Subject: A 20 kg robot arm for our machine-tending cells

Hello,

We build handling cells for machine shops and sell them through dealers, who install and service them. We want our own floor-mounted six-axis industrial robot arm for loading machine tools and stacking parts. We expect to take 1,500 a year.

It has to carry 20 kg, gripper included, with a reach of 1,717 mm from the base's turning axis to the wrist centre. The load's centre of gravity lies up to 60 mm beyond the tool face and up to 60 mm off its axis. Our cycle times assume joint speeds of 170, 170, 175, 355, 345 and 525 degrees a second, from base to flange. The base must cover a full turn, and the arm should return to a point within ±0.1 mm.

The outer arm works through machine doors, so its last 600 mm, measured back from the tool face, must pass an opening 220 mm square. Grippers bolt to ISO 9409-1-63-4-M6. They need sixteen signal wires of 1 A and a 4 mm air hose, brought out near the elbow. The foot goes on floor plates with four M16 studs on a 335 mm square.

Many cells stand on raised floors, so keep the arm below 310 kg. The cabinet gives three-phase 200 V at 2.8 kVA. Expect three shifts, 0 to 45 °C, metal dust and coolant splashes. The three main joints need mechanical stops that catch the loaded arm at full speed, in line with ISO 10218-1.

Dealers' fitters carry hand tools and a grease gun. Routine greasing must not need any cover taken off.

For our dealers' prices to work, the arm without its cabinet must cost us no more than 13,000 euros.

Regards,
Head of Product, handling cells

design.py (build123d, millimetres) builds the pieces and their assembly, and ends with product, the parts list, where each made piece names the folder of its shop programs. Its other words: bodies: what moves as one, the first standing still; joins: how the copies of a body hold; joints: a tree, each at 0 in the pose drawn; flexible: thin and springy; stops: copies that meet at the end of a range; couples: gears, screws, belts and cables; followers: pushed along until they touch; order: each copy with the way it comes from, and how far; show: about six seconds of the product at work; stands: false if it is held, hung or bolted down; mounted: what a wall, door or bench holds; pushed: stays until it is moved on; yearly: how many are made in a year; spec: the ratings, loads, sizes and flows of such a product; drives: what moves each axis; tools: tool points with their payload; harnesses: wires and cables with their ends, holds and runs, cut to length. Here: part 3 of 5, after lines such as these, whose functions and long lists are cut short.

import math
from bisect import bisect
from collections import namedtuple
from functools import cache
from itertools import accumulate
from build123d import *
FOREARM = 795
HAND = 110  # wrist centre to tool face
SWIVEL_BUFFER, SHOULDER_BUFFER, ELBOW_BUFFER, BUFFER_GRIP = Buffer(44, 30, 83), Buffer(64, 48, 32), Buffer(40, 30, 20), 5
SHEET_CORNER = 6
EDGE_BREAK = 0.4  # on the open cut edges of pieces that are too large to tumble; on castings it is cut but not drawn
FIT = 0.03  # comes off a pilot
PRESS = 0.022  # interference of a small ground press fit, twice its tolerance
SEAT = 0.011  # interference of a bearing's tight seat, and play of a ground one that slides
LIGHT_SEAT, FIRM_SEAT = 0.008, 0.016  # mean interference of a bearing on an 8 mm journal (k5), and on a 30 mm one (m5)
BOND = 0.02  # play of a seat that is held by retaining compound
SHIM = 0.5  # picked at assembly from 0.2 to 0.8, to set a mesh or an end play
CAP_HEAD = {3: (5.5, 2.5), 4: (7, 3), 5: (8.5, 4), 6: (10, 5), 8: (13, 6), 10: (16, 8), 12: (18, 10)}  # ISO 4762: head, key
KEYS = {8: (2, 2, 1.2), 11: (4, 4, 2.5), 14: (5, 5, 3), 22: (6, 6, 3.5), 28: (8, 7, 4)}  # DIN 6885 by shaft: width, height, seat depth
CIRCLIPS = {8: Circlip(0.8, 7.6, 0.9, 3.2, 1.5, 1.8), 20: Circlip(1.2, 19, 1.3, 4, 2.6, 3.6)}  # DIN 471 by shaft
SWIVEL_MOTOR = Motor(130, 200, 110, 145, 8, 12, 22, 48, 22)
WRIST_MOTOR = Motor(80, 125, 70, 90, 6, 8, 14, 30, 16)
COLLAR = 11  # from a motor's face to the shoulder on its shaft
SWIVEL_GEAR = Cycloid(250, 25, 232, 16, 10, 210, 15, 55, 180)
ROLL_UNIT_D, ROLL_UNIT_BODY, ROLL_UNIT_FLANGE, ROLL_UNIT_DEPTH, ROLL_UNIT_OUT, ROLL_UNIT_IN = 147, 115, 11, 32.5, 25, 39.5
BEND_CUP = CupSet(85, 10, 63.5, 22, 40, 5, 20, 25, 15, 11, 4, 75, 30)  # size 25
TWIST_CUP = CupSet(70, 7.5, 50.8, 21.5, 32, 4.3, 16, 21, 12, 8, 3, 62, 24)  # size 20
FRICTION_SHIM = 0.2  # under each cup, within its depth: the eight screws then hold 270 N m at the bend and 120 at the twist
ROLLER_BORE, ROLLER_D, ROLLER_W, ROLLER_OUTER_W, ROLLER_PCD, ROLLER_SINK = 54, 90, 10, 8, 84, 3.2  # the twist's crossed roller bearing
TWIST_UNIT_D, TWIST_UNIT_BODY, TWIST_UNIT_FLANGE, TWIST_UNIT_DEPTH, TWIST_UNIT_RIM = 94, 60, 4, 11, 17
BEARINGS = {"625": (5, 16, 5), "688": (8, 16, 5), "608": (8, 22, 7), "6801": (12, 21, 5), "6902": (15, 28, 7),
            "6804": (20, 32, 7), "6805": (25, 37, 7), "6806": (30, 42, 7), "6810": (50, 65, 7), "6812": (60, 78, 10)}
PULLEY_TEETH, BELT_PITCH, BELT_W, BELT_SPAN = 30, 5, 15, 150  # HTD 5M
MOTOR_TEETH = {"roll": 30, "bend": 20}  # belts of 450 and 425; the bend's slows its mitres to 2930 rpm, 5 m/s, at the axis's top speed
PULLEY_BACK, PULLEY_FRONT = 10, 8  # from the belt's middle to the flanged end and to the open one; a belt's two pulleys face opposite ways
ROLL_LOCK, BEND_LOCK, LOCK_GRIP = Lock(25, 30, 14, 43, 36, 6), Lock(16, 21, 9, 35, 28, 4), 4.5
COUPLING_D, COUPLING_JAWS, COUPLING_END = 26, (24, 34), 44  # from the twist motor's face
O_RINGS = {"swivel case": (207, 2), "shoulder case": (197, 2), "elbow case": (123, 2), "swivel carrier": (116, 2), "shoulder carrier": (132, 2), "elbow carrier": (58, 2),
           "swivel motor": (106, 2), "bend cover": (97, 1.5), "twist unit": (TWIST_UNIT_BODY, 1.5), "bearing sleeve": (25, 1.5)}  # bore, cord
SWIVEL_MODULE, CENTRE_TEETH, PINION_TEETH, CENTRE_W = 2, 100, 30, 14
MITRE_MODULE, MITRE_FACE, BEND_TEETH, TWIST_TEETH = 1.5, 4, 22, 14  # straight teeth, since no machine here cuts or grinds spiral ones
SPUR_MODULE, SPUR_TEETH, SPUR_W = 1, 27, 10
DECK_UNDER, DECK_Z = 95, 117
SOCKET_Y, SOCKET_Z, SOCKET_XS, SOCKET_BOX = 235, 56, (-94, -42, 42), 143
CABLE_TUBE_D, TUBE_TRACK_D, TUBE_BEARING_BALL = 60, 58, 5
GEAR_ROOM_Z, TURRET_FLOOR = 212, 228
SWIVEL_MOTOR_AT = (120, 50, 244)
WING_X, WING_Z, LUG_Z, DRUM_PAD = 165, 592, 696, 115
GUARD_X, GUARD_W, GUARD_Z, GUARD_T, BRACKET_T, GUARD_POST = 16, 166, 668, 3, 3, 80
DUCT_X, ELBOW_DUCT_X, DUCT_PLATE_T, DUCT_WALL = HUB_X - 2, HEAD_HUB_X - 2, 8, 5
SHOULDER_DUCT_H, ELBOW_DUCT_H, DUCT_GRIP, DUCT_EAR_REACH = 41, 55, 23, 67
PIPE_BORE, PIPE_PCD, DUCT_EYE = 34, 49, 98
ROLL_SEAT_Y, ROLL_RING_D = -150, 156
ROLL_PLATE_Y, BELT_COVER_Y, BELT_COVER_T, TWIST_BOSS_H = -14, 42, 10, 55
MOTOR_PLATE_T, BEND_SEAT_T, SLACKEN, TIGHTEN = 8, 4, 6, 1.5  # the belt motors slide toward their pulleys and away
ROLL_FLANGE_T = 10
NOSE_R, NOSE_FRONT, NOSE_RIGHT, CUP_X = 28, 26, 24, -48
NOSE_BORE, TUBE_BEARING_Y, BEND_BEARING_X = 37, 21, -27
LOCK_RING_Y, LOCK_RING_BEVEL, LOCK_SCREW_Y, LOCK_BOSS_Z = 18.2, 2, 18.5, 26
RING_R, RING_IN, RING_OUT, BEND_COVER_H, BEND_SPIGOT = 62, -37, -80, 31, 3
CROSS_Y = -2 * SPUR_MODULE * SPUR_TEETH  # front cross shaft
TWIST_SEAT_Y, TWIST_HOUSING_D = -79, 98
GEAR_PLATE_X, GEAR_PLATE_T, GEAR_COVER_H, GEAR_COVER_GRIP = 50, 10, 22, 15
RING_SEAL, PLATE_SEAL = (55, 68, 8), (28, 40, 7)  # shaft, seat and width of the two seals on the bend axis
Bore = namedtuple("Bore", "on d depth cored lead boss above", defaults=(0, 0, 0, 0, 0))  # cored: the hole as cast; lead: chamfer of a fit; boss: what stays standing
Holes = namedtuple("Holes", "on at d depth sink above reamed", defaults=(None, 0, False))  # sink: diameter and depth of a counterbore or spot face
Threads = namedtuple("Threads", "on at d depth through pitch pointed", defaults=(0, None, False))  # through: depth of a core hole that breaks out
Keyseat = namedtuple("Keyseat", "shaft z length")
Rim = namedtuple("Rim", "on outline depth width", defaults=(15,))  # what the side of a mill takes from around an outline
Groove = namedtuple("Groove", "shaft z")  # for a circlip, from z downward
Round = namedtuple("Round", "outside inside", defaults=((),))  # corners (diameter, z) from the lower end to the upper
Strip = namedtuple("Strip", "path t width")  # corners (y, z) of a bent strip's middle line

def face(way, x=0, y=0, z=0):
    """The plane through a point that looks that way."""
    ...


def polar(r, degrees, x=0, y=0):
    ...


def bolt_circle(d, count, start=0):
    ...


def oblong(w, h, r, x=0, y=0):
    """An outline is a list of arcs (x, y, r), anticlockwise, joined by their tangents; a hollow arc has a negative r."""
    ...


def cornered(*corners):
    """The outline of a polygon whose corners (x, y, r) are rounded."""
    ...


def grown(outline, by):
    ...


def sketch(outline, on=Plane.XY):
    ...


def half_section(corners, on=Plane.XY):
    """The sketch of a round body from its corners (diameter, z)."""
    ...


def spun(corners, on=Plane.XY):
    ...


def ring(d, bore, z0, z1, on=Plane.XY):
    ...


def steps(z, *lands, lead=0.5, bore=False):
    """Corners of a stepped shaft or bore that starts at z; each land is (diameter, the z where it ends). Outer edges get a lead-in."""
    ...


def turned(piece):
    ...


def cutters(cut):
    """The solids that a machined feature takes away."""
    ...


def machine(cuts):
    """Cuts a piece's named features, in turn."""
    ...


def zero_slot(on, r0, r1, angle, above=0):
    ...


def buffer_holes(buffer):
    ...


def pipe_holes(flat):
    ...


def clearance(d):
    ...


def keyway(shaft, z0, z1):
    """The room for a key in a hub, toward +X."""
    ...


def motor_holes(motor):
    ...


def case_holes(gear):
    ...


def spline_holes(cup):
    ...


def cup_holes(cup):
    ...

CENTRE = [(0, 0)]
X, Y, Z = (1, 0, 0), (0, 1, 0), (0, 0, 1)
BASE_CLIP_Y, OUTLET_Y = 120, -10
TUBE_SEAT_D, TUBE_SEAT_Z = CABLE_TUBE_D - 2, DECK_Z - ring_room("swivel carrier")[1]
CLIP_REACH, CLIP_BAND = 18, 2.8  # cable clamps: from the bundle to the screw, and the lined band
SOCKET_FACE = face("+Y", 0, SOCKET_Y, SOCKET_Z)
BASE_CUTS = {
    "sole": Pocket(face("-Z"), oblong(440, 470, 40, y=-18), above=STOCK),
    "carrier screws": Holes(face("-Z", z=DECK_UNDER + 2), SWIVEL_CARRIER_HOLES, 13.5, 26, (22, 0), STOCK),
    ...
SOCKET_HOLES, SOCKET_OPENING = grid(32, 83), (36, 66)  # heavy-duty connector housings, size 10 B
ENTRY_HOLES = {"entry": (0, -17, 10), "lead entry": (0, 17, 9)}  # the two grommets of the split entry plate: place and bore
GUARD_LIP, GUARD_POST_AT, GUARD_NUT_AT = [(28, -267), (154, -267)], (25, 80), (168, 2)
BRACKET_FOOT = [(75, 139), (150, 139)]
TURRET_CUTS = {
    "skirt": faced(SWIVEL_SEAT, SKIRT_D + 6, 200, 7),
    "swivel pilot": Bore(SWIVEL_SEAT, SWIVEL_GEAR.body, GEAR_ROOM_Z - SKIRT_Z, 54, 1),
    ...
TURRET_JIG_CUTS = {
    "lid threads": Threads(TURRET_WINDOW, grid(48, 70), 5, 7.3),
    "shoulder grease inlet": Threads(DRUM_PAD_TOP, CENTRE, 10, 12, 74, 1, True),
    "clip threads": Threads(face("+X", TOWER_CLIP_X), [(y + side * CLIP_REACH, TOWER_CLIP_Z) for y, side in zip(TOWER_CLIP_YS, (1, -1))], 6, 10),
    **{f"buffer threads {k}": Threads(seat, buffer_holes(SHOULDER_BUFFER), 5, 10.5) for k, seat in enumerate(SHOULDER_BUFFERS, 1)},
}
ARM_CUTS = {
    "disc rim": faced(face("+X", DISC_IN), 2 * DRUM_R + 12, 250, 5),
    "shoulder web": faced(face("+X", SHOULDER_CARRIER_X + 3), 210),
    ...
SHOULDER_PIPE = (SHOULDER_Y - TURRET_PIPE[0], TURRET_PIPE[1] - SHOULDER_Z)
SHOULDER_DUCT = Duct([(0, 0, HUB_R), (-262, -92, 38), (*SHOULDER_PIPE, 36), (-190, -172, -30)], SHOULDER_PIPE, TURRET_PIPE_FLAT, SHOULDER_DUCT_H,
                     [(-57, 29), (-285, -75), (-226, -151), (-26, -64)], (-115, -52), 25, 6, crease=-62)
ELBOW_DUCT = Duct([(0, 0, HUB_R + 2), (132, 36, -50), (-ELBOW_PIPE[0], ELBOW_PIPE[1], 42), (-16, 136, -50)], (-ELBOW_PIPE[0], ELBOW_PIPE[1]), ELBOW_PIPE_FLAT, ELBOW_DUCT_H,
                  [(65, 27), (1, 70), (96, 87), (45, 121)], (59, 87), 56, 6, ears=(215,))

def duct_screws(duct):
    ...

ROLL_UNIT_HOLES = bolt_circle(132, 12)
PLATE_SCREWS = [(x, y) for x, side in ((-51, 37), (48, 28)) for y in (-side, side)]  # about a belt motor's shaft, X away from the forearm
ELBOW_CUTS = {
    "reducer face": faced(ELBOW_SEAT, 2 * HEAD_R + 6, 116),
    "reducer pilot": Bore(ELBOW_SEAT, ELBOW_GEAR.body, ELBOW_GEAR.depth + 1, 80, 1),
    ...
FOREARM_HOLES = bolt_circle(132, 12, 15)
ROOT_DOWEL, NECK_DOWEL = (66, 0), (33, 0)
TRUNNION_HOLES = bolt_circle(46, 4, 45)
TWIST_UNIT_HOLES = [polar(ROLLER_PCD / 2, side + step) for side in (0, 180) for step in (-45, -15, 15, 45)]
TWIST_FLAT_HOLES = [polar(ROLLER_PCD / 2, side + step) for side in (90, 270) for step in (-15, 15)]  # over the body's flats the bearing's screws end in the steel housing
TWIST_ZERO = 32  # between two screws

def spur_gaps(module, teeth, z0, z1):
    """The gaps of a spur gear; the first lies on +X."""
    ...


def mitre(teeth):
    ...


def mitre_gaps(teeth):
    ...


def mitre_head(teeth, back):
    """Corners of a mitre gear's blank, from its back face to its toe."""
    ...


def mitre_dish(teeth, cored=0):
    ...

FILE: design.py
def tip_diameter(module, teeth):
    return module * (teeth + 2)


SPUR_X = GEAR_PLATE_X + GEAR_PLATE_T + 1
SLEEVE_HOLES = bolt_circle(98, 6)
CENTRE_GEAR = Round(steps(0, (tip_diameter(SWIVEL_MODULE, CENTRE_TEETH), CENTRE_W)), steps(0, (70, CENTRE_W - 10), (78 - PRESS, CENTRE_W), bore=True))
CENTRE_GEAR_GRIP = 9  # its screws end a millimetre inside the reducer's input flange
CENTRE_GEAR_CUTS = {"screw holes": Holes(face("+Z", z=CENTRE_W), SLEEVE_HOLES, 5.5, CENTRE_W, (10, CENTRE_W - CENTRE_GEAR_GRIP))}
PINION_W = CENTRE_W + 2
PINION = Round(steps(0, (tip_diameter(SWIVEL_MODULE, PINION_TEETH), PINION_W), (40, 40)), steps(0, (SWIVEL_MOTOR.shaft, 40), bore=True))
SPUR_GEAR = Round(steps(SHIM - 1, (10.5, 0), (tip_diameter(SPUR_MODULE, SPUR_TEETH), SPUR_W), lead=0.3), steps(SHIM - 1, (8, SPUR_W), lead=0.3, bore=True))
IDLER = Round(steps(0, (tip_diameter(SPUR_MODULE, SPUR_TEETH), 7), lead=0.3), steps(0, (16 - SEAT, 5), (13.5, 7), lead=0.3, bore=True))
TUBE_MITRE = Round(steps(-40, (20 + SEAT, -TUBE_BEARING_Y), (23.5, 0.6 - TUBE_BEARING_Y), (27, -19), lead=0.3)[:-2] + [(27, -19)] + mitre_head(BEND_TEETH, 19),
                   steps(-40, (15, -26), (18, -20), (21 + BOND, mitre(BEND_TEETH).toe_tip[1]), lead=0.3, bore=True))
TUBE_MITRE_CUTS = {"dish": mitre_dish(BEND_TEETH, 21), "circlip groove": Groove(20, -TUBE_BEARING_Y - 7 - SHIM)}
# The shaft mitre is bonded and pinned, since a press fit would swell the bearing seat on its thin hub.
MITRE_HUB_END, MITRE_PIN = 25.5, 22.5
SHAFT_MITRE = Round(steps(-MITRE_HUB_END, (12 + SEAT, -15), (14.5, -13), lead=0.3)[:-2] + [(14.5, -13)] + mitre_head(TWIST_TEETH, 13),
                    steps(-MITRE_HUB_END, (8, mitre(TWIST_TEETH).toe_tip[1]), lead=0.3, bore=True))
SHAFT_MITRE_CUTS = {"dish": mitre_dish(TWIST_TEETH, 8), "pin hole": Holes(face("+X", 6.2, 0, -MITRE_PIN), CENTRE, 2, 12.4)}
# The bend shaft's end screw draws the 608, a spacer, the wave generator, the spacer tube and the 6801 against the shoulder behind the mitre; the other steps stand back.
WAVE_X, BEND_STACK_X = CUP_X - BEND_CUP.depth, RING_OUT - 14
BEND_SHAFT = Round(steps(BEND_STACK_X + 0.5, (8 - SEAT, WAVE_X - BEND_CUP.hub + 0.5), (BEND_CUP.shaft, WAVE_X + 0.5), (12 - 2 * FIT, BEND_BEARING_X - 5), (12 + SEAT, BEND_BEARING_X), (14.5, -19), lead=0.2)[:-2]
                   + [(14.5, -19)] + mitre_head(BEND_TEETH, 19))
BEND_SHAFT_CUTS = {"dish": mitre_dish(BEND_TEETH), "key seat": Keyseat(BEND_CUP.shaft, WAVE_X - BEND_CUP.hub / 2, 10), "end thread": Threads(face("-Z", z=BEND_STACK_X + 0.5), CENTRE, 3, 8)}
CROSS_SHAFT = Round(steps(-SPUR_X - SPUR_W, (8, SHIM - 14), (10.5, -13), lead=0.2)[:-2] + [(10.5, -13)] + mitre_head(TWIST_TEETH, 13))
CROSS_SHAFT_CUTS = {"dish": mitre_dish(TWIST_TEETH), "key seat": Keyseat(8, 0.7 - SPUR_X - SPUR_W / 2, 8), "end thread": Threads(face("-Z", z=-SPUR_X - SPUR_W), CENTRE, 3, 8)}
# Places along the twist axis, from the wrist body's face. The cup stands still, and the circular spline turns with the tool flange.
TWIST_SPLINE_Z = TWIST_UNIT_FLANGE + ROLLER_W
TWIST_CUP_Z, TWIST_UNIT_OUT, TWIST_APEX = TWIST_SPLINE_Z - TWIST_CUP.depth, TWIST_SPLINE_Z + TWIST_CUP.w, TWIST_SEAT_Y - CROSS_Y
CUP_CLAMP_Z, CUP_CLAMP_T = TWIST_CUP_Z + FRICTION_SHIM + TWIST_CUP.boss, 8
PINION_BEARINGS = (-TWIST_UNIT_DEPTH, CUP_CLAMP_Z + CUP_CLAMP_T - 5)  # the first lies in the housing's floor and centres the cup; the second lies in the cup's clamp
TWIST_PINION = Round(steps(TWIST_APEX - TWIST_UNIT_OUT - 1.6, (TWIST_CUP.shaft, TWIST_APEX - PINION_BEARINGS[1] - 5), (TWIST_CUP.shaft + LIGHT_SEAT, TWIST_APEX - PINION_BEARINGS[0] + SHIM), (10.5, -13), lead=0.2)[:-2] + [(10.5, -13)] + mitre_head(TWIST_TEETH, 13))
TWIST_PINION_CUTS = {"dish": mitre_dish(TWIST_TEETH), "key seat": Keyseat(TWIST_CUP.shaft, TWIST_APEX - TWIST_UNIT_OUT + TWIST_CUP.hub / 2, 8), "circlip groove": Groove(TWIST_CUP.shaft, TWIST_APEX - TWIST_UNIT_OUT)}


def make_centre_gear():
    with BuildPart() as gear:
        revolve(turned(CENTRE_GEAR), Axis.Z)
        add(spur_gaps(SWIVEL_MODULE, CENTRE_TEETH, 0, CENTRE_W), mode=Mode.SUBTRACT)
        machine(CENTRE_GEAR_CUTS)
    return gear.part


def make_swivel_pinion():
    with BuildPart() as gear:
        revolve(turned(PINION), Axis.Z)
        add(spur_gaps(SWIVEL_MODULE, PINION_TEETH, 0, PINION_W), mode=Mode.SUBTRACT)
        add(keyway(SWIVEL_MOTOR.shaft, 0, 40), mode=Mode.SUBTRACT)
    return gear.part


def make_spur_gear():
    with BuildPart() as gear:
        revolve(turned(SPUR_GEAR), Axis.Z)
        add(spur_gaps(SPUR_MODULE, SPUR_TEETH, 0, SPUR_W), mode=Mode.SUBTRACT)
        add(keyway(8, -1, SPUR_W), mode=Mode.SUBTRACT)
    return gear.part


def make_idler_gear():
    with BuildPart() as gear:
        revolve(turned(IDLER), Axis.Z)
        add(spur_gaps(SPUR_MODULE, SPUR_TEETH, 0, 7), mode=Mode.SUBTRACT)
    return gear.part


def mitre_gear(blank, teeth, cuts):
    with BuildPart() as gear:
        revolve(turned(blank), Axis.Z)
        machine(cuts)
        add(mitre_gaps(teeth), mode=Mode.SUBTRACT)
    return gear.part


def make_tube_mitre():
    return mitre_gear(TUBE_MITRE, BEND_TEETH, TUBE_MITRE_CUTS)


def make_bend_shaft():
    return mitre_gear(BEND_SHAFT, BEND_TEETH, BEND_SHAFT_CUTS)


def make_shaft_mitre():
    return mitre_gear(SHAFT_MITRE, TWIST_TEETH, SHAFT_MITRE_CUTS)


def make_cross_shaft():
    return mitre_gear(CROSS_SHAFT, TWIST_TEETH, CROSS_SHAFT_CUTS)


def make_twist_pinion():
    return mitre_gear(TWIST_PINION, TWIST_TEETH, TWIST_PINION_CUTS)


# ---------------------------------------------------------------- turned pieces
# The cable tube enters blind from below: a cone of 15 degrees leads its thinner end into the seal, and a second one its seat into the centre gear's bearing, which slides on it.
CABLE_TUBE = Round([*steps(DECK_UNDER, (TUBE_SEAT_D + 2 * PRESS, TUBE_SEAT_Z), (CABLE_TUBE_D - SEAT, GEAR_ROOM_Z), lead=1)[:-2], (CABLE_TUBE_D - SEAT, GEAR_ROOM_Z - 4),
                    (TUBE_TRACK_D, GEAR_ROOM_Z - 0.3), (TUBE_TRACK_D, TURRET_FLOOR - 6), (TUBE_TRACK_D - 2.7, TURRET_FLOOR - 1)],
                   steps(DECK_UNDER, (CABLE_TUBE_D - 8, TURRET_FLOOR - 1), lead=0.8, bore=True))
ROLL_OUTPUT_HOLES, ROLL_INPUT_HOLES = bolt_circle(72, 12), bolt_circle(45, 6)
ROLL_DOWEL = polar(36, 15)
ROLL_FLANGE = Round(steps(-13, (152, ROLL_FLANGE_T), (104 - 3 * FIT, ROLL_FLANGE_T + 3)), steps(-13, (143, -4), (120, -0.8), (97, 0), (48, ROLL_FLANGE_T + 3), lead=0.3, bore=True))
ROLL_FLANGE_CUTS = {"output screws": Holes(face("+Z", z=ROLL_FLANGE_T + 3), ROLL_OUTPUT_HOLES, 5.5, ROLL_FLANGE_T + 3, (10, 6)),
                    "forearm threads": Threads(face("+Z", z=ROLL_FLANGE_T), FOREARM_HOLES, 6, ROLL_FLANGE_T + 4, ROLL_FLANGE_T + 4),
                    "output dowel hole": Holes(face("+Z", z=ROLL_FLANGE_T + 3), [ROLL_DOWEL], 5, ROLL_FLANGE_T + 4, reamed=True),
                    "forearm dowel hole": Holes(face("+Z", z=ROLL_FLANGE_T), [ROOT_DOWEL], 5, 8, reamed=True),
                    "zero slot": zero_slot(face("+Y", y=76), -14, ROLL_FLANGE_T + 1, 90)}
SLEEVE_Y = ROLL_SEAT_Y + ROLL_UNIT_IN
BELT_REACH = COLLAR + PULLEY_BACK  # from a motor's face to the middle of its belt
ROLL_PULLEY_Y, BEND_PULLEY_Y = ROLL_PLATE_Y - MOTOR_PLATE_T + BELT_REACH, BELT_COVER_Y + BEND_SEAT_T + MOTOR_PLATE_T - BELT_REACH
ROLL_SLEEVE = Round(steps(SLEEVE_Y - 3, (36, SLEEVE_Y), (54, SLEEVE_Y + 6), (33, -20), (30 + FIRM_SEAT, ROLL_PULLEY_Y - PULLEY_FRONT), (ROLL_LOCK.bore, ROLL_PULLEY_Y + 14)),
                    steps(SLEEVE_Y - 3, (26 - SEAT, SLEEVE_Y + 2), (23, SLEEVE_Y + 4), (20, ROLL_PULLEY_Y + 14), lead=0.3, bore=True))
ROLL_SLEEVE_CUTS = {"screw holes": Holes(face("-Z", z=SLEEVE_Y), ROLL_INPUT_HOLES, 4.5, 6)}
TUBE_END, SHAFT_END = FOREARM + BELT_COVER_Y + 7, FOREARM + BELT_COVER_Y + TWIST_BOSS_H - WRIST_MOTOR.reach - 1  # from the wrist centre
BEND_TUBE_BORE, STEADY_BUSHES = 12, (230, 440, 650)  # the cold-drawn bore is not cut; the bushes in it keep the twist shaft from whirling
BEND_TUBE = Round(steps(26, (15 + PRESS, 40), (17 - SEAT, FOREARM + BEND_PULLEY_Y - PULLEY_BACK), (BEND_LOCK.bore, FOREARM + BELT_COVER_Y), (15 - BOND, TUBE_END), lead=0.15),
                  steps(26, (BEND_TUBE_BORE, TUBE_END), bore=True))
TWIST_SHAFT = Round(steps(10, (8 - BOND, SHAFT_END)))
TWIST_SHAFT_CUTS = {"pin hole": Holes(face("+X", 4.3, 0, MITRE_PIN), CENTRE, 2, 8.6)}
CUP_PILOT_END = 5 + SHIM - BEND_BEARING_X
CUP_PILOT = Round(steps(CUP_PILOT_END, (21 - FIT, -CUP_X), (BEND_CUP.bore - FIT, 4 - CUP_X), lead=0.2), steps(CUP_PILOT_END, (17, 4 - CUP_X), lead=0.2, bore=True))
SPACER_TUBE = Round(steps(5 - BEND_BEARING_X, (14.5, -WAVE_X), lead=0.2), steps(5 - BEND_BEARING_X, (12, -WAVE_X), lead=0.2, bore=True))
# Two cone-point screws bear on the lock ring's bevel, and so clamp the outer ring of the 6804 against its shoulder.
LOCK_RING_D = NOSE_BORE - 3 * FIT
LOCK_RING = Round([(LOCK_RING_D - 2 * LOCK_RING_BEVEL, LOCK_RING_Y), (LOCK_RING_D, LOCK_RING_Y + LOCK_RING_BEVEL), (LOCK_RING_D, TUBE_BEARING_Y)],
                  [(32.2, LOCK_RING_Y), (29, LOCK_RING_Y + 1.6), (29, TUBE_BEARING_Y)])
LOCK_SCREW_L, LOCK_SCREW_TIP = 8, 1
LOCK_SCREW_SUNK = LOCK_BOSS_Z - LOCK_SCREW_L - LOCK_SCREW_TIP / 2 - (LOCK_RING_D / 2 - LOCK_RING_BEVEL + LOCK_SCREW_Y - LOCK_RING_Y)
TWIST_HOUSING = Round([*steps(-TWIST_UNIT_DEPTH, (TWIST_UNIT_BODY - FIT, 0))[:-2], (TWIST_UNIT_BODY - FIT, 0), (TWIST_UNIT_D - 5, 0), (TWIST_UNIT_D, 3), (TWIST_UNIT_D, TWIST_UNIT_RIM - 0.5), (TWIST_UNIT_D - 1, TWIST_UNIT_RIM)],
                      steps(-TWIST_UNIT_DEPTH, (16 - SEAT, TWIST_CUP_Z), (ROLLER_BORE, TWIST_UNIT_FLANGE), (ROLLER_D, TWIST_UNIT_RIM), lead=0.3, bore=True))
TWIST_HOUSING_CUTS = {"cup relief": Bore(face("+Z", z=TWIST_CUP_Z), ROLLER_BORE - 1, 0.7, boss=TWIST_CUP.boss_d),
                      "cup threads": Threads(face("+Z", z=TWIST_CUP_Z), cup_holes(TWIST_CUP), 3, TWIST_UNIT_DEPTH + TWIST_CUP_Z, TWIST_UNIT_DEPTH + TWIST_CUP_Z),
                      "screw holes": Holes(face("-Z"), TWIST_UNIT_HOLES, 3.4, TWIST_UNIT_FLANGE),
                      "bearing threads": Threads(face("-Z"), TWIST_FLAT_HOLES, 3, TWIST_UNIT_FLANGE, TWIST_UNIT_FLANGE)}
CUP_CLAMP_END = PINION_BEARINGS[0] + 5 - CUP_CLAMP_Z
CUP_CLAMP = Round(steps(CUP_CLAMP_END, (TWIST_CUP.bore - FIT, 0), (TWIST_CUP.boss_d - 1, CUP_CLAMP_T), lead=0.3),
                  steps(CUP_CLAMP_END, (13, CUP_CLAMP_T - 5), (16 - LIGHT_SEAT / 2, CUP_CLAMP_T), lead=0.3, bore=True))
CUP_CLAMP_CUTS = {"screw holes": Holes(face("-Z"), cup_holes(TWIST_CUP), 3.4, CUP_CLAMP_T)}
PLATE_TOP = GEAR_PLATE_X + GEAR_PLATE_T
SHAFT_BORE = steps(14, (16, 19), (13, PLATE_TOP - 5), (16, PLATE_TOP), lead=0.3, bore=True)
TRUNNION = Round(steps(14, (21, 20), (36.5 - FIT, NOSE_RIGHT), (2 * NOSE_R, NOSE_RIGHT + 6), (PLATE_SEAL[0], GEAR_PLATE_X), (25 + SEAT, PLATE_TOP)), SHAFT_BORE)
TRUNNION_CUTS = {"screw holes": Holes(face("-Z", z=NOSE_RIGHT), TRUNNION_HOLES, 4.5, 6)}
BEARING_SLEEVE = Round(steps(14, (25 - FIT, GEAR_PLATE_X - 3), (30, GEAR_PLATE_X), (25 - FIT, PLATE_TOP)), SHAFT_BORE)
TOOL_FLANGE_T = HAND + TWIST_SEAT_Y - TWIST_UNIT_OUT
TOOL_FACE = face("+Z", z=TOOL_FLANGE_T)
TOOL_DOWEL, TOOL_SKIRT, TOOL_SINK = 45, TWIST_CUP.w + 1.5, 3.5  # the skirt centres the circular spline on the bearing's inner ring
TWIST_OUTPUT_HOLES = bolt_circle(TWIST_CUP.spline_pcd, 12, TOOL_DOWEL)[1:]
# ISO 9409-1-63-4-M6: spigot 80 h8, bore 40 H7, four M6 and a 6 H7 dowel hole on 63
TOOL_FIT_DEPTH = 6  # of spigot, bore and dowel hole
TOOL_FLANGE = Round(steps(-TOOL_SKIRT, (88, TOOL_FLANGE_T - TOOL_FIT_DEPTH), (80, TOOL_FLANGE_T), lead=0.8))
TOOL_FLANGE_CUTS = {"spline pilot": Bore(face("-Z", z=-TOOL_SKIRT), TWIST_CUP.d, TOOL_SKIRT, 0, 0.3), "cup relief": Bore(face("-Z"), ROLLER_BORE, 1), "circlip room": Bore(face("-Z", z=1), 17, 1.3),
                    "tool pilot": Bore(TOOL_FACE, 40, TOOL_FIT_DEPTH, 0, 0.5), "output screws": Holes(TOOL_FACE, TWIST_OUTPUT_HOLES, 3.4, TOOL_FLANGE_T, (6, TOOL_SINK)),
                    "zero slot": zero_slot(TOOL_FACE.offset(-TOOL_FIT_DEPTH), 45, 47, TWIST_ZERO),
                    "tool threads": Threads(TOOL_FACE, bolt_circle(63, 4), 6, TOOL_FLANGE_T, TOOL_FLANGE_T), "dowel hole": Holes(TOOL_FACE, [polar(31.5, TOOL_DOWEL)], 6, TOOL_FIT_DEPTH, reamed=True)}


def turned_piece(blank, cuts=None):
    with BuildPart() as piece:
        revolve(turned(blank), Axis.Z)
        machine(cuts or {})
    return piece.part


def make_cable_tube():
    return turned_piece(CABLE_TUBE)


def make_roll_flange():
    return turned_piece(ROLL_FLANGE, ROLL_FLANGE_CUTS)


def make_roll_sleeve():
    return turned_piece(ROLL_SLEEVE, ROLL_SLEEVE_CUTS)


def make_bend_tube():
    return turned_piece(BEND_TUBE)


def make_twist_shaft():
    return turned_piece(TWIST_SHAFT, TWIST_SHAFT_CUTS)


def make_cup_pilot():
    return turned_piece(CUP_PILOT)


def make_spacer_tube():
    return turned_piece(SPACER_TUBE)


def make_lock_ring():
    return turned_piece(LOCK_RING)


def make_twist_reducer_housing():
    return turned_piece(TWIST_HOUSING, TWIST_HOUSING_CUTS)


def make_cup_clamp():
    return turned_piece(CUP_CLAMP, CUP_CLAMP_CUTS)

def make_trunnion():
    return turned_piece(TRUNNION, TRUNNION_CUTS)


def make_bearing_sleeve():
    return turned_piece(BEARING_SLEEVE)


def make_tool_flange():
    return turned_piece(TOOL_FLANGE, TOOL_FLANGE_CUTS)


# ---------------------------------------------------------------- sheet pieces
Plate = namedtuple("Plate", "outline t openings threads", defaults=((),))  # openings: outlines; threads: (x, y, size)


def rounds(d, points):
    return [[(x, y, d / 2)] for x, y in points]


def clip_screw(x, y, heading):
    """Where the screw of a P-clip stands whose bundle passes (x, y) at that heading."""
    return polar(CLIP_REACH, heading - 90, x, y)


def duct_plate(duct):
    pipe_screws = [(duct.pipe[0] + x, duct.pipe[1] + y) for x, y in pipe_holes(duct.flat)]
    ears = [arc for angle in duct.ears for arc in (duct.outline[0], (*polar(DUCT_EAR_REACH + 0.2, angle - 12), -6), (*polar(DUCT_EAR_REACH, angle), 7), (*polar(DUCT_EAR_REACH + 0.2, angle + 12), -6))]
    return Plate(ears + duct.outline, DUCT_PLATE_T, rounds(DUCT_EYE, CENTRE) + rounds(PIPE_BORE, [duct.pipe]) + rounds(6.6, pipe_screws),
                 [(x, y, 5) for x, y in duct_screws(duct)] + [(*clip_screw(*duct.clip, duct.heading), 6)])


BATTERY_HOLES, TONGUE_HOLES, EARTH_AT = [(0, -26), (0, 26)], [(-13, -12), (13, -12)], (74, -22)
BATTERY_AT, USER_SOCKET_AT, LID_GLAND_AT, LID_SOCKET_AT = (0, 13), (96, 16), (-16, -7), (16, -7)
AIR_AT, LID_AIR_AT, SOCKET_FLANGE = (98, -18), (0, 14), 4.6
SOCKET_PLATE = Plate(oblong(274, 104, 6), 6, rounds(6.6, BASE_CUTS["plate threads"].at) + [oblong(*SOCKET_OPENING, 2, x) for x in SOCKET_XS] + [oblong(16, 28, 3, *BATTERY_AT)],
                     [(x + u, v, 4) for x in SOCKET_XS for u, v in SOCKET_HOLES] + [(BATTERY_AT[0], BATTERY_AT[1] + v, 4) for _, v in BATTERY_HOLES]
                     + [(*p, 5) for p in (EARTH_AT, *TONGUE_HOLES)] + [(*USER_SOCKET_AT, 20), (*AIR_AT, 14)])
ARM_LID = Plate(oblong(108, 238, 8), 2, rounds(5.5, ARM_CUTS["lid threads"].at))
BELT_LID = Plate(oblong(108, 52, 6), 2, rounds(5.5, ELBOW_CUTS["belt lid threads"].at))
TURRET_LID = Plate(oblong(66, 86, 6), 2, rounds(5.5, TURRET_JIG_CUTS["lid threads"].at))
TOWER_LID = Plate(oblong(130, 130, 8), 4, rounds(5.5, TURRET_CUTS["tower lid threads"].at) + [oblong(*SOCKET_OPENING[::-1], 8)], [(y, x, 4) for x, y in SOCKET_HOLES])
ELBOW_LID = Plate(oblong(96, 60, 8), 4, rounds(5.5, ELBOW_CUTS["lid threads"].at), [(*LID_GLAND_AT, 20), (*LID_SOCKET_AT, 20), (*LID_AIR_AT, 14)])
MOTOR_PLATE = Plate(oblong(124, 92, 6, 1), MOTOR_PLATE_T, rounds(WRIST_MOTOR.pilot + 0.5, CENTRE) + [[(x - TIGHTEN, y, 2.9), (x + SLACKEN, y, 2.9)] for x, y in PLATE_SCREWS],
                    [(*p, WRIST_MOTOR.screw) for p in motor_holes(WRIST_MOTOR)])
SHOULDER_PLATE_CUTS = {"pipe mouth": Bore(face("+Z", *SHOULDER_PIPE, DUCT_PLATE_T), PIPE_BORE, DUCT_PLATE_T, PIPE_BORE, 1)}  # the harness bends over it


def flat_piece(plate, cuts=None, brushed=False):
    with BuildPart() as piece:
        extrude(sketch(plate.outline), plate.t, dir=Z)
        if brushed:
            chamfer(piece.edges().filter_by(Axis.Z, reverse=True), EDGE_BREAK)
        extrude([sketch(opening) for opening in plate.openings + [[(x, y, d / 2)] for x, y, d in plate.threads]], plate.t, dir=Z, mode=Mode.SUBTRACT)
        machine(cuts or {})
    return piece.part


def make_shoulder_duct_plate():
    return flat_piece(duct_plate(SHOULDER_DUCT), SHOULDER_PLATE_CUTS, brushed=True)


def make_elbow_duct_plate():
    return flat_piece(duct_plate(ELBOW_DUCT))


def make_socket_plate():
    return flat_piece(SOCKET_PLATE)


def make_tower_lid():
    return flat_piece(TOWER_LID)


def make_arm_lid():
    return flat_piece(ARM_LID)


def make_belt_lid():
    return flat_piece(BELT_LID)


def make_turret_lid():
    return flat_piece(TURRET_LID)


def make_elbow_lid():
    return flat_piece(ELBOW_LID)


def make_motor_plate():
    return flat_piece(MOTOR_PLATE)


GUARD_TOP_HOLES = [GUARD_POST_AT, GUARD_NUT_AT]
GUARD = Strip([(-274, WING_Z + GUARD_T / 2), (-251, WING_Z + GUARD_T / 2), (-222, WING_Z + 32), (-75, GUARD_Z - GUARD_T / 2), (130, GUARD_Z - GUARD_T / 2)], GUARD_T, GUARD_W)
BRACKET_X, BRACKET_TOP = 55, GUARD_Z - GUARD_T - BRACKET_T / 2
BRACKET = Strip([(150, SWIVEL_MOTOR_AT[2] + BRACKET_T / 2), (121, SWIVEL_MOTOR_AT[2] + BRACKET_T / 2), (121, BRACKET_TOP), (GUARD_NUT_AT[1] - 12, BRACKET_TOP)], BRACKET_T, 125)
TONGUE_TOP, BASE_CLIP_X = 28, -6  # the tongue on the socket plate carries the harness's first clip
TONGUE = Strip([(BASE_CLIP_Y - 12, TONGUE_TOP - BRACKET_T / 2), (SOCKET_Y - BRACKET_T / 2, TONGUE_TOP - BRACKET_T / 2), (SOCKET_Y - BRACKET_T / 2, SOCKET_Z - 3)], BRACKET_T, 44)


def bent_strip(strip, x, brushed=False):
    """A strip from x toward +X; the inside radius of its bends is its thickness."""
    with BuildPart() as sheet:
        with BuildSketch(face("+X", x)):
            with BuildLine():
                FilletPolyline(*strip.path, radius=1.5 * strip.t)
            trace(line_width=strip.t)
        extrude(amount=strip.width, dir=X)
        fillet([edge for edge in sheet.edges() if min(math.dist(tuple(edge.center())[1:], end) for end in (strip.path[0], strip.path[-1])) < 0.1], SHEET_CORNER)
        if brushed:
            rim = [side for side in sheet.faces() if side.bounding_box().size.X < strip.width - 1]
            edges = [edge for side in rim for edge in side.edges()]
            chamfer([edge for edge in edges if edges.count(edge) == 1], EDGE_BREAK)
    return sheet.part


def make_motor_guard():
    with BuildPart() as guard:
        add(bent_strip(GUARD, GUARD_X, brushed=True))
        with Locations(*GUARD_LIP, *GUARD_TOP_HOLES):
            Cylinder(5.5 / 2, 2 * GUARD_Z + 2, mode=Mode.SUBTRACT)
    return guard.part


def make_guard_bracket():
    with BuildPart() as bracket:
        add(bent_strip(BRACKET, BRACKET_X, brushed=True))
        with Locations(*[(x, y, BRACKET.path[0][1]) for x, y in BRACKET_FOOT]):
            Cylinder(6.6 / 2, BRACKET_T, mode=Mode.SUBTRACT)
        with Locations((*GUARD_NUT_AT, BRACKET_TOP)):
            Cylinder(5.5 / 2, BRACKET_T, mode=Mode.SUBTRACT)
    return bracket.part


def make_harness_tongue():
    with BuildPart() as tongue:
        add(bent_strip(TONGUE, -TONGUE.width / 2))
        machine({"screw holes": Holes(SOCKET_FACE, TONGUE_HOLES, 5.5, BRACKET_T),
                 "clip thread": Threads(face("+Z", BASE_CLIP_X + CLIP_REACH, BASE_CLIP_Y, TONGUE_TOP), CENTRE, 6, BRACKET_T, BRACKET_T)})
    return tongue.part


# ---------------------------------------------------------------- bought units
def solid_of(*solids, less=()):
    with BuildPart() as piece:
        add(list(solids))
        if less:
            add(list(less), mode=Mode.SUBTRACT)
    return piece.part


def pins(d, points, z0, z1):
    return [ring(d, 0, z0, z1, face("+Z", *p)) for p in points]


def prism(outline, z0, z1):
    return Solid.extrude(sketch(outline, Plane.XY.offset(z0)), (0, 0, z1 - z0))


def hexagon(flats, z0, z1):
    return Solid.extrude(Face(Wire.make_polygon([(*p, z0) for p in bolt_circle(flats / math.cos(math.pi / 6), 6)])), (0, 0, z1 - z0))


def key_shape(shaft, length):
    """A parallel key as it lies in a shaft along Z, toward +X."""
    w, h, deep = KEYS[shaft]
    return Solid.extrude(sketch([(0, side * (length - w) / 2, w / 2) for side in (-1, 1)], face("+X", shaft / 2 - deep)), (h, 0, 0))


def motor_ends(motor):
    """Where stator, brake and encoder end behind the mounting face."""
    return -round(0.6 * motor.length), -round(0.8 * motor.length), -motor.length


def motor_sockets(motor):
    """Mouths of the power and the encoder socket; both look toward +X."""
    stator, brake, back = motor_ends(motor)
    return (motor.square / 2 + 5, 0, stator + motor.socket), (0.38 * motor.square + 8, 0, (brake + back) / 2)


def motor_outline(motor):
    a, b = motor.square / 2, motor.pcd / math.sqrt(8) - CAP_HEAD[motor.screw][0] / 2 - 2
    quarter = [(a, b - 2, 2), (b + 1, b + 1, 5), (b - 2, a, 2)]
    return cornered(*[(x * c - y * s, x * s + y * c, r) for c, s in ((1, 0), (0, 1), (-1, 0), (0, -1)) for x, y, r in quarter])


def make_motor_stator(motor):
    end, (x, _, z) = motor_ends(motor)[0], motor_sockets(motor)[0]
    with BuildPart() as stator:
        add([prism(oblong(motor.square, motor.square, motor.screw + 2), -motor.flange, 0), prism(motor_outline(motor), end, -motor.flange)])
        add([ring(motor.pilot, 0, 0, 3), ring(motor.socket + 4, 0, 0, x, face("+X", z=z))])
        add([ring(0.5 * motor.square + 1, 0, end, -motor.flange - 6), ring(motor.shaft + 6.1, 0, end, 3)], mode=Mode.SUBTRACT)
        add(pins(clearance(motor.screw), motor_holes(motor), -motor.flange, 0), mode=Mode.SUBTRACT)
    return stator.part


def make_motor_rotor(motor):
    stator, brake, back = motor_ends(motor)
    with BuildPart() as rotor:  # encoder disc, brake disc, magnets, shaft
        revolve(turned(Round(steps(brake - 8, (0.4 * motor.square, brake - 6), (motor.shaft, stator - 8), (0.55 * motor.square, stator - 3), (motor.shaft, stator + 6),
                                   (0.5 * motor.square, -motor.flange - 6.2), (motor.shaft + 6, COLLAR), (motor.shaft, motor.reach)))), Axis.Z)
        add(key_shape(motor.shaft, motor.reach - COLLAR - 4).moved(Pos(0, 0, (motor.reach + COLLAR) / 2)))
        if motor.shaft > 20:
            add(ring(8, 0, motor.reach - 20, motor.reach), mode=Mode.SUBTRACT)
    return rotor.part


def make_motor_brake(motor):
    stator, brake, _ = motor_ends(motor)
    return solid_of(prism(grown(motor_outline(motor), -1), brake, stator), less=[ring(0.55 * motor.square + 2, 0, stator - 8.3, stator), ring(motor.shaft + 0.1, 0, brake, stator)])


def make_motor_encoder(motor):
    _, brake, back = motor_ends(motor)
    x, _, z = motor_sockets(motor)[1]
    cap = Solid.revolve(turned(Round([(0.76 * motor.square - 8, back), (0.76 * motor.square, back + 4), (0.76 * motor.square, brake)])), 360, Axis.Z)
    return solid_of(cap, ring(16, 0, 0, x, face("+X", z=z)), less=[ring(0.76 * motor.square - 8, 0, back + 4, brake)])


def make_encoder_board(motor):
    z = motor_ends(motor)[1] - 12
    return solid_of(ring(0.76 * motor.square - 8, 0, z - 1.6, z), prism(oblong(8, 10, 0.5, 0.16 * motor.square), z, z + 3), prism(oblong(14, 14, 0.5), z - 3.2, z - 1.6))


def cycloid_inside(gear):
    """Input diameter, crank circle and the room between the carrier's two flanges."""
    shaft = 72 if gear is SWIVEL_GEAR else 24
    return shaft, (gear.carrier + shaft) / 2 - 2, 9 - gear.depth, gear.out - 24


def make_cycloid_case(gear):
    _, _, low, high = cycloid_inside(gear)
    with BuildPart() as case:
        revolve(turned(Round(steps(-gear.depth, (gear.body, 0), (gear.flange, gear.thick), (gear.body, gear.out - 8), lead=1), steps(-gear.depth, (gear.carrier + 0.2, gear.out - 8), bore=True))), Axis.Z)
        add([*pins(clearance(gear.screw), case_holes(gear), 0, gear.thick), ring(gear.body + 1, gear.body - 3, -6.4, -3.6)], mode=Mode.SUBTRACT)
        add(pins(0.05 * gear.carrier, bolt_circle(gear.carrier + 1, 30), low + 8, high - 0.2))  # ring pins
        if gear is SWIVEL_GEAR:
            add(ring(gear.body - 4, 68.2, -gear.depth - 0.9, 0.9 - gear.depth))  # seat of the input sleeve's lower bearing
    return case.part


def make_cycloid_carrier(gear, holes, screw, dowel):
    shaft, circle, low, high = cycloid_inside(gear)
    with BuildPart() as carrier:
        add([ring(gear.carrier, shaft + 0.2, 1 - gear.depth, low), ring(gear.carrier, shaft + 0.2, high, gear.out), *pins(0.11 * gear.carrier, bolt_circle(circle, 3, 60), low, high)])
        add([*pins(screw, holes, gear.out - 19, gear.out), *pins(8, [dowel], gear.out - 12, gear.out), *pins(12, bolt_circle(circle, 3), low - 4, high + 3)], mode=Mode.SUBTRACT)
    return carrier.part


def make_cycloid_disc(gear):  # its orbit of about a millimetre is left out
    shaft, circle, low, high = cycloid_inside(gear)
    t = (high - low - 10) / 2
    holes = pins(0.14 * gear.carrier, bolt_circle(circle, 3, 60), 0, t) + pins(0.18 * gear.carrier, bolt_circle(circle, 3), 0, t)
    return solid_of(ring(0.95 * gear.carrier, shaft + 4, 0, t), less=holes + pins(0.08 * gear.carrier, bolt_circle(gear.carrier, 29), 0, t))


def make_cycloid_crank(gear):
    shaft, circle, low, high = cycloid_inside(gear)
    return turned_piece(Round(steps(low - 4, (12, low + 1), (circle - shaft - 0.6, low + 7), (0.18 * gear.carrier, high - 1), (12, high + 3))))


def make_cycloid_input(gear, motor, hub, motor_face):
    start, end = motor_face + COLLAR, cycloid_inside(gear)[2] + 8
    blank = Round(steps(start, (hub, -gear.depth - 1), (24, end), lead=1), steps(start, (motor.shaft, -33), (9, -22), (14, end), bore=True))
    return solid_of(turned_piece(blank), less=[keyway(motor.shaft, start, -33)])


def make_swivel_input():
    blank = Round(steps(-25, (70, -22), (110, -16), (68, -14), (72, 50)), steps(-25, (CABLE_TUBE_D + 2, 50), bore=True))
    return solid_of(turned_piece(blank), less=pins(5, SLEEVE_HOLES, -22, -16))


def make_roll_unit_housing():
    blank = Round(steps(-ROLL_UNIT_DEPTH, (ROLL_UNIT_BODY, 0), (ROLL_UNIT_D, ROLL_UNIT_FLANGE), (ROLL_UNIT_BODY, ROLL_UNIT_OUT - 1.5), lead=0.8),
                  steps(-ROLL_UNIT_DEPTH, (44.2, 2), (97.2, ROLL_UNIT_OUT - 1.5), bore=True))
    return solid_of(turned_piece(blank), less=pins(5.5, ROLL_UNIT_HOLES, 0, ROLL_UNIT_FLANGE))


def make_roll_unit_output():
    return solid_of(ring(97, 44.2, 2.2, ROLL_UNIT_OUT), less=pins(5, [*ROLL_OUTPUT_HOLES, ROLL_DOWEL], ROLL_UNIT_OUT - 10, ROLL_UNIT_OUT))


def make_roll_unit_input():
    blank = Round(steps(-ROLL_UNIT_IN, (54, -ROLL_UNIT_DEPTH - 0.2), (44, ROLL_UNIT_OUT + 1)), steps(-ROLL_UNIT_IN, (36, ROLL_UNIT_OUT + 1), bore=True))
    return solid_of(turned_piece(blank), less=pins(4, ROLL_INPUT_HOLES, -ROLL_UNIT_IN, 6.8 - ROLL_UNIT_IN))


def make_circular_spline(cup):
    return solid_of(ring(cup.d, cup.pitch_d + 0.1, 0, cup.w), less=pins(cup.screw + 0.5, spline_holes(cup), 0, cup.w))


def make_flexspline(cup):
    d, low = cup.pitch_d - 0.4, FRICTION_SHIM - cup.depth
    wall = spun([(cup.bore, low), (cup.boss_d, low), (cup.boss_d, low + 0.4), (d - 6, low + 0.4), (d - 0.8, low + 3), (d - 0.8, -0.8), (d, 0), (d, cup.w), (d - 1.5, cup.w), (d - 1.5, -0.1), (d - 2.3, -0.9),
                 (d - 2.3, low + 3.4), (d - 6.8, low + 1.1), (cup.boss_d, low + 1.1), (cup.boss_d, low + cup.boss), (cup.bore, low + cup.boss)])
    return solid_of(wall, less=pins(cup.screw + 0.5, cup_holes(cup), low, 0))


def make_friction_shim(cup):
    return solid_of(ring(cup.boss_d, cup.bore + 0.1, 0, FRICTION_SHIM), less=pins(cup.screw + 0.5, cup_holes(cup), 0, FRICTION_SHIM))


def make_wave_generator(cup):
    plug = turned_piece(Round(steps(0, (cup.pitch_d - 2, cup.w - 0.3), (cup.hub_d, cup.hub)), [(cup.shaft, 0), (cup.shaft, cup.hub)]))
    return solid_of(plug, less=[keyway(cup.shaft, 0, cup.hub), ring(cup.pitch_d - 8.5, cup.pitch_d - 14.5, cup.w - 3, cup.w)])


def make_roller_outer_ring():
    return turned_piece(Round(steps(0, (ROLLER_D, ROLLER_OUTER_W), lead=0.3), [(TWIST_CUP.d + 0.1, z) for z in (0, ROLLER_OUTER_W)]),
                        {"screw holes": Holes(face("+Z", z=ROLLER_OUTER_W), TWIST_UNIT_HOLES + TWIST_FLAT_HOLES, 3.4, ROLLER_OUTER_W, (6.5, ROLLER_SINK))})


def make_roller_inner_ring():
    return solid_of(ring(TWIST_CUP.d, ROLLER_BORE, 0.5, ROLLER_W), less=pins(3, spline_holes(TWIST_CUP), 0.5, ROLLER_W))


def pulley_diameter(teeth):
    return teeth * BELT_PITCH / math.pi - 1.14


def pulley(teeth, bore, less):
    d, ends = pulley_diameter(teeth), (-PULLEY_BACK, PULLEY_FRONT)
    with BuildPart() as wheel:
        add(ring(d, bore, *ends))
        add(pins(3.2, bolt_circle(d - 1.1, teeth), *ends), mode=Mode.SUBTRACT)
        add(ring(d + 4.4, bore, -PULLEY_BACK, 1.5 - PULLEY_BACK))
        add(less, mode=Mode.SUBTRACT)
    return wheel.part


def make_motor_pulley(axis):
    return pulley(MOTOR_TEETH[axis], WRIST_MOTOR.shaft, [keyway(WRIST_MOTOR.shaft, -PULLEY_BACK, PULLEY_FRONT), ring(5, 0, 0, 30, face("-X"))])


LOCK_FACE = {ROLL_LOCK: face("-Z", z=-PULLEY_BACK), BEND_LOCK: face("+Z")}  # where the bush's screws enter the pulley; the bend pulley's is sunk


def lock_holes(lock):
    return bolt_circle(lock.pcd, lock.count, 180 / lock.count)


def lock_cone(lock, length):
    return [(lock.cone - length / 8, -length), (lock.cone, 0)]


def make_keyless_pulley(lock):
    seat = spun([(0, -lock.length), *lock_cone(lock, lock.length), (lock.flange + 1, 0), (lock.flange + 1, PULLEY_FRONT), (0, PULLEY_FRONT)], LOCK_FACE[lock])
    return pulley(PULLEY_TEETH, lock.bore + 0.1, [seat, *cutters(Holes(LOCK_FACE[lock], lock_holes(lock), 3, 9))])


def make_taper_bush(lock):
    length = lock.length - 1
    bush = spun([(lock.bore, -length), *lock_cone(lock, length), (lock.cone, 1), (lock.flange, 1), (lock.flange, LOCK_GRIP), (lock.bore, LOCK_GRIP)])
    return solid_of(bush, less=[Solid.make_box(30, 1, 40, Plane((0, -0.5, -20))), *pins(3.4, lock_holes(lock), 1, LOCK_GRIP)])


def make_belt(axis):  # its teeth are left out
    loop = [(0, 0, pulley_diameter(MOTOR_TEETH[axis]) / 2), (BELT_SPAN, 0, pulley_diameter(PULLEY_TEETH) / 2)]
    return solid_of(prism(grown(loop, 1.8), -BELT_W / 2, BELT_W / 2), less=[prism(loop, -BELT_W, BELT_W)])


CLAMP_SCREW = face("+Y", 8, 3, COUPLING_END - 5)  # across the slit of the coupling's shaft hub


def jaws(starts, z0, z1):
    return [Solid.revolve(half_section([(15, z0), (COUPLING_D, z0), (COUPLING_D, z1), (15, z1)]), 45, Axis.Z).rotate(Axis.Z, start) for start in starts]


def make_coupling():
    low, high = COUPLING_JAWS
    return solid_of(ring(COUPLING_D, WRIST_MOTOR.shaft, COLLAR, low), *jaws((-22.5, 157.5), low, high - 1), less=[keyway(WRIST_MOTOR.shaft, COLLAR, high), ring(5, 0, 0, 14, face("-X", z=18))])


def make_coupling_spider():
    low, high = COUPLING_JAWS
    return solid_of(*jaws((22.5, 112.5, 202.5, 292.5), low, high), ring(15, 9, high - 3, high))


def make_coupling_hub():
    low, high = COUPLING_JAWS
    screw_way = spun([(0, -14), (3, -14), (3, -3), (3.4, -3), (3.4, 0), (6, 0), (6, 12), (0, 12)], CLAMP_SCREW)
    return solid_of(ring(COUPLING_D, 8 - BOND, high, COUPLING_END), *jaws((67.5, 247.5), low + 1, high), less=[Solid.make_box(20, 1, 20, Plane((0, -0.5, high))), screw_way])


def make_steady_bush():
    return turned_piece(Round(steps(0, (BEND_TUBE_BORE + 0.4, 12), lead=0.6), steps(0, (8.05, 12), lead=1.2, bore=True)))


def make_wear_ring():
    return turned_piece(Round(steps(0, (RING_SEAL[0], RING_SEAL[2] + 1)), steps(0, (50, RING_SEAL[2] + 1), bore=True)))


def make_bearing_ring(size, outer, ball=0):
    """The balls and seals go with the outer ring. ball: their size, where they alone hold the inner ring."""
    bore, d, w = BEARINGS[size]
    race = bore + 0.32 * (d - bore)
    if outer:
        return solid_of(ring(d, race + 0.1, 0, w), *[Solid.make_torus(race / 2 + 0.25 * ball, ball / 2, Plane.XY.offset(w / 2))] if ball else [])
    return solid_of(ring(race, bore, 0, w), less=[Solid.make_torus(race / 2 + 0.25 * ball, ball / 2 + 0.05, Plane.XY.offset(w / 2))] if ball else [])


def make_lip_seal(shaft, d, w):
    return solid_of(spun([(d, 0), (d, w), (d - 3, w), (d - 3, 1.5), (shaft + 6, 1.5), (shaft + 4, w - 1), (shaft, w - 1), (shaft, w - 2.5), (shaft + 3, 0)]))


def make_o_ring(name):
    bore, cord = O_RINGS[name]
    with BuildPart() as o_ring:
        Torus((bore + cord) / 2, cord / 2)
    return o_ring.part


def make_ring(d, bore, h):
    return solid_of(ring(d, bore, 0, h))


def make_diamond_pin(d, length, play):
    """Its round shank is pressed in. Its head bears only along Y, so that it clocks a joint that something else centres."""
    head = cornered(*((*polar(d * reach, 90 * k), 0.3) for k, reach in enumerate((0.38, 0.66) * 2)))  # leaves two lands, a fifth of the diameter wide
    return turned_piece(Round(steps(0, (d + PRESS, length / 2), (d - play, length))), {"reliefs": Rim(face("+Z", z=length), head, length / 2)})


def make_key(shaft, length):
    return solid_of(key_shape(shaft, length))


def make_cap_screw(d, length):
    head, key = CAP_HEAD[d]
    screw = spun([(0, -length), (0.85 * d, -length), (d, 0.075 * d - length), (d, 0), (head, 0), (head, 0.9 * d), (head - 0.2 * d, d), (0, d)])
    return solid_of(screw, less=[hexagon(key, 0.45 * d, d)])


def make_set_screw():
    return solid_of(spun([(0, -6), (3.5, -6), (5, -5.4), (5, 0), (0, 0)]), less=[hexagon(2.5, -2.5, 0)])


def make_lock_screw():
    return solid_of(spun([(0, -LOCK_SCREW_L), (LOCK_SCREW_TIP, -LOCK_SCREW_L), (4, 2 - LOCK_SCREW_TIP / 2 - LOCK_SCREW_L), (4, 0), (0, 0)]), less=[hexagon(2, -2.5, 0)])


def make_circlip(shaft):
    clip = CIRCLIPS[shaft]
    r = clip.groove / 2
    with BuildPart() as circlip:
        with BuildSketch():
            with Locations((0, 0.2 * clip.band)):
                Circle(r + 0.8 * clip.band)
            Rectangle(clip.gap + 2 * clip.lug, r + clip.lug, align=(Align.CENTER, Align.MAX))
            Circle(r + clip.lug, mode=Mode.INTERSECT)
            Circle(r, mode=Mode.SUBTRACT)
            Rectangle(clip.gap, r + clip.lug, align=(Align.CENTER, Align.MAX), mode=Mode.SUBTRACT)
            with Locations(*[(side * (clip.gap + clip.lug) / 2, -r - 0.3 * clip.lug) for side in (-1, 1)]):
                Circle(0.2 * clip.lug, mode=Mode.SUBTRACT)
        extrude(amount=clip.t)
    return circlip.part


def make_shoulder_screw():
    return solid_of(spun([(0, -8), (4, -8), (4, -2), (3, -2), (3, 0), (5, 0), (5, 10), (9, 10), (9, 14), (0, 14)]), less=[hexagon(2.5, 11.5, 14)])


def make_lock_nut():
    return solid_of(hexagon(8, 0, 4.7), ring(7.5, 0, 4.7, 6.2), less=[ring(5, 0, 0, 7)])


def make_rod(d, length):
    return solid_of(ring(d, 0, -length, 0))


def make_anchor_nut():
    return solid_of(hexagon(24, 0, 14.8), less=[ring(16, 0, 0, 15)])


def make_dome_nut():
    with BuildPart() as nut:
        add([hexagon(10, 0, 5), ring(9.5, 0, 0, 12)])
        fillet(nut.edges().sort_by(Axis.Z)[-1], 4)
        add(ring(6, 0, 0, 8), mode=Mode.SUBTRACT)
    return nut.part


def make_grease_nipple():
    return solid_of(hexagon(11, 0, 3), spun([(0, -5.5), (10, -5.5), (10, 1), (7, 3), (4.5, 7), (6.5, 9), (4, 11.5), (0, 11.5)]))


def make_grease_plug():
    return solid_of(ring(10, 0, -8, 0), less=[hexagon(5, -4, 0)])


def make_wrist_nipple():
    return solid_of(hexagon(7, 0, 3), spun([(0, -5), (6, -5), (6, 3), (4.5, 6), (6.5, 8), (4, 10.5), (0, 10.5)]))


def make_wrist_plug():
    return solid_of(ring(6, 0, -6, 0), less=[hexagon(3, -3, 0)])


def make_cable_entry():
    return solid_of(prism(oblong(58, 98, 8), 0, 8), prism(oblong(46, 70, 4), 0, 17), less=pins(4.5, SOCKET_HOLES, 0, 8) + [ring(d, 0, 0, 17, face("+Z", x, y)) for x, y, d in ENTRY_HOLES.values()])


def make_box_grommet():
    waist, lip = ([(1 - r, -9, 1), (r - 1, -9, 1), (0, 0, r)] for r in (9, 12))
    return solid_of(prism(waist, -5.6, 0), prism(lip, -7.6, -5.6), prism(lip, 0, 2), less=[ring(7, 0, -8, 2)])


def make_edge_guard():
    t = DUCT_PLATE_T
    return solid_of(spun([(DUCT_EYE + 3, -1), (DUCT_EYE + 3, 0), (DUCT_EYE, 0), (DUCT_EYE, t), (DUCT_EYE + 5, t), (DUCT_EYE + 5, t + 1.5), (DUCT_EYE - 3, t + 1.5), (DUCT_EYE - 7, t - 1), (DUCT_EYE - 7, 1), (DUCT_EYE - 3, -1)]))


def make_gland(bore):
    return solid_of(hexagon(24, 0, 5), spun([(0, -6), (20, -6), (20, 7), (24, 7), (24, 18), (18, 23), (0, 23)]), less=[ring(bore, 0, -6, 23)])


def make_user_socket():
    return solid_of(hexagon(24, 0, 4), ring(20, 0, -10, 0), ring(23, 0, 4, 20), less=[ring(19, 0, 8, 20)])


def make_air_union():
    return solid_of(hexagon(15, 0, 5), ring(14, 0, -12, 0), ring(12, 0, 5, 15), less=[ring(4, 0, -12, 15)])


def make_base_socket():
    return solid_of(prism(oblong(43, 93, 4), 0, SOCKET_FLANGE), prism(oblong(43, 73, 5), 0, 28), prism(oblong(34, 64, 3), -14, 0), less=[prism(oblong(35, 65, 3), 14, 28), *pins(4.5, SOCKET_HOLES, 0, SOCKET_FLANGE)])


def make_battery():
    return solid_of(prism(oblong(14, 62, 4), 0, SOCKET_FLANGE), prism(oblong(30, 42, 4), 0, 56), less=pins(4.5, BATTERY_HOLES, 0, SOCKET_FLANGE))


def make_clip(d):
    loop = face("-Y", z=d / 2 + CLIP_BAND)
    return solid_of(ring(d + 2 * CLIP_BAND - 0.2, d, -7.5, 7.5, loop), prism(oblong(CLIP_REACH + 7.5, 14, 2, CLIP_REACH / 2 + 3.75), 0, 2), less=pins(6.4, [(CLIP_REACH, 0)], 0, 2))


def make_tie_mount():
    return solid_of(prism(oblong(16, 16, 2), 0, 6), less=[prism(oblong(20, 7, 0.5), 1.5, 4)])


def make_buffer(buffer):
    with BuildPart() as block:
        extrude(sketch(oblong(buffer.w, buffer.h, 3)), buffer.t, dir=Z)
        fillet(block.faces().sort_by(Axis.Z)[-1].edges(), 1.5)
        machine({"screw holes": Holes(face("+Z", z=buffer.t), buffer_holes(buffer), 5.5, buffer.t, (9, buffer.t - BUFFER_GRIP))})
    return block.part


def make_guard_post():
    return solid_of(hexagon(10, 0, GUARD_POST), ring(5, 0, -8, 0), less=[ring(5, 0, GUARD_POST - 13, GUARD_POST)])


def make_hole_plug():
    return solid_of(spun([(21, -8), (24, -8), (26.4, -4.3), (25, -4.3), (25, 0), (34, 0), (32, 7), (24, 10), (0, 10), (0, 2), (21, 2)]))


def make_end_cap(d):
    return solid_of(ring(d, 0, -5, 0), less=[ring(d - 4, 0, -5, -1.5)])
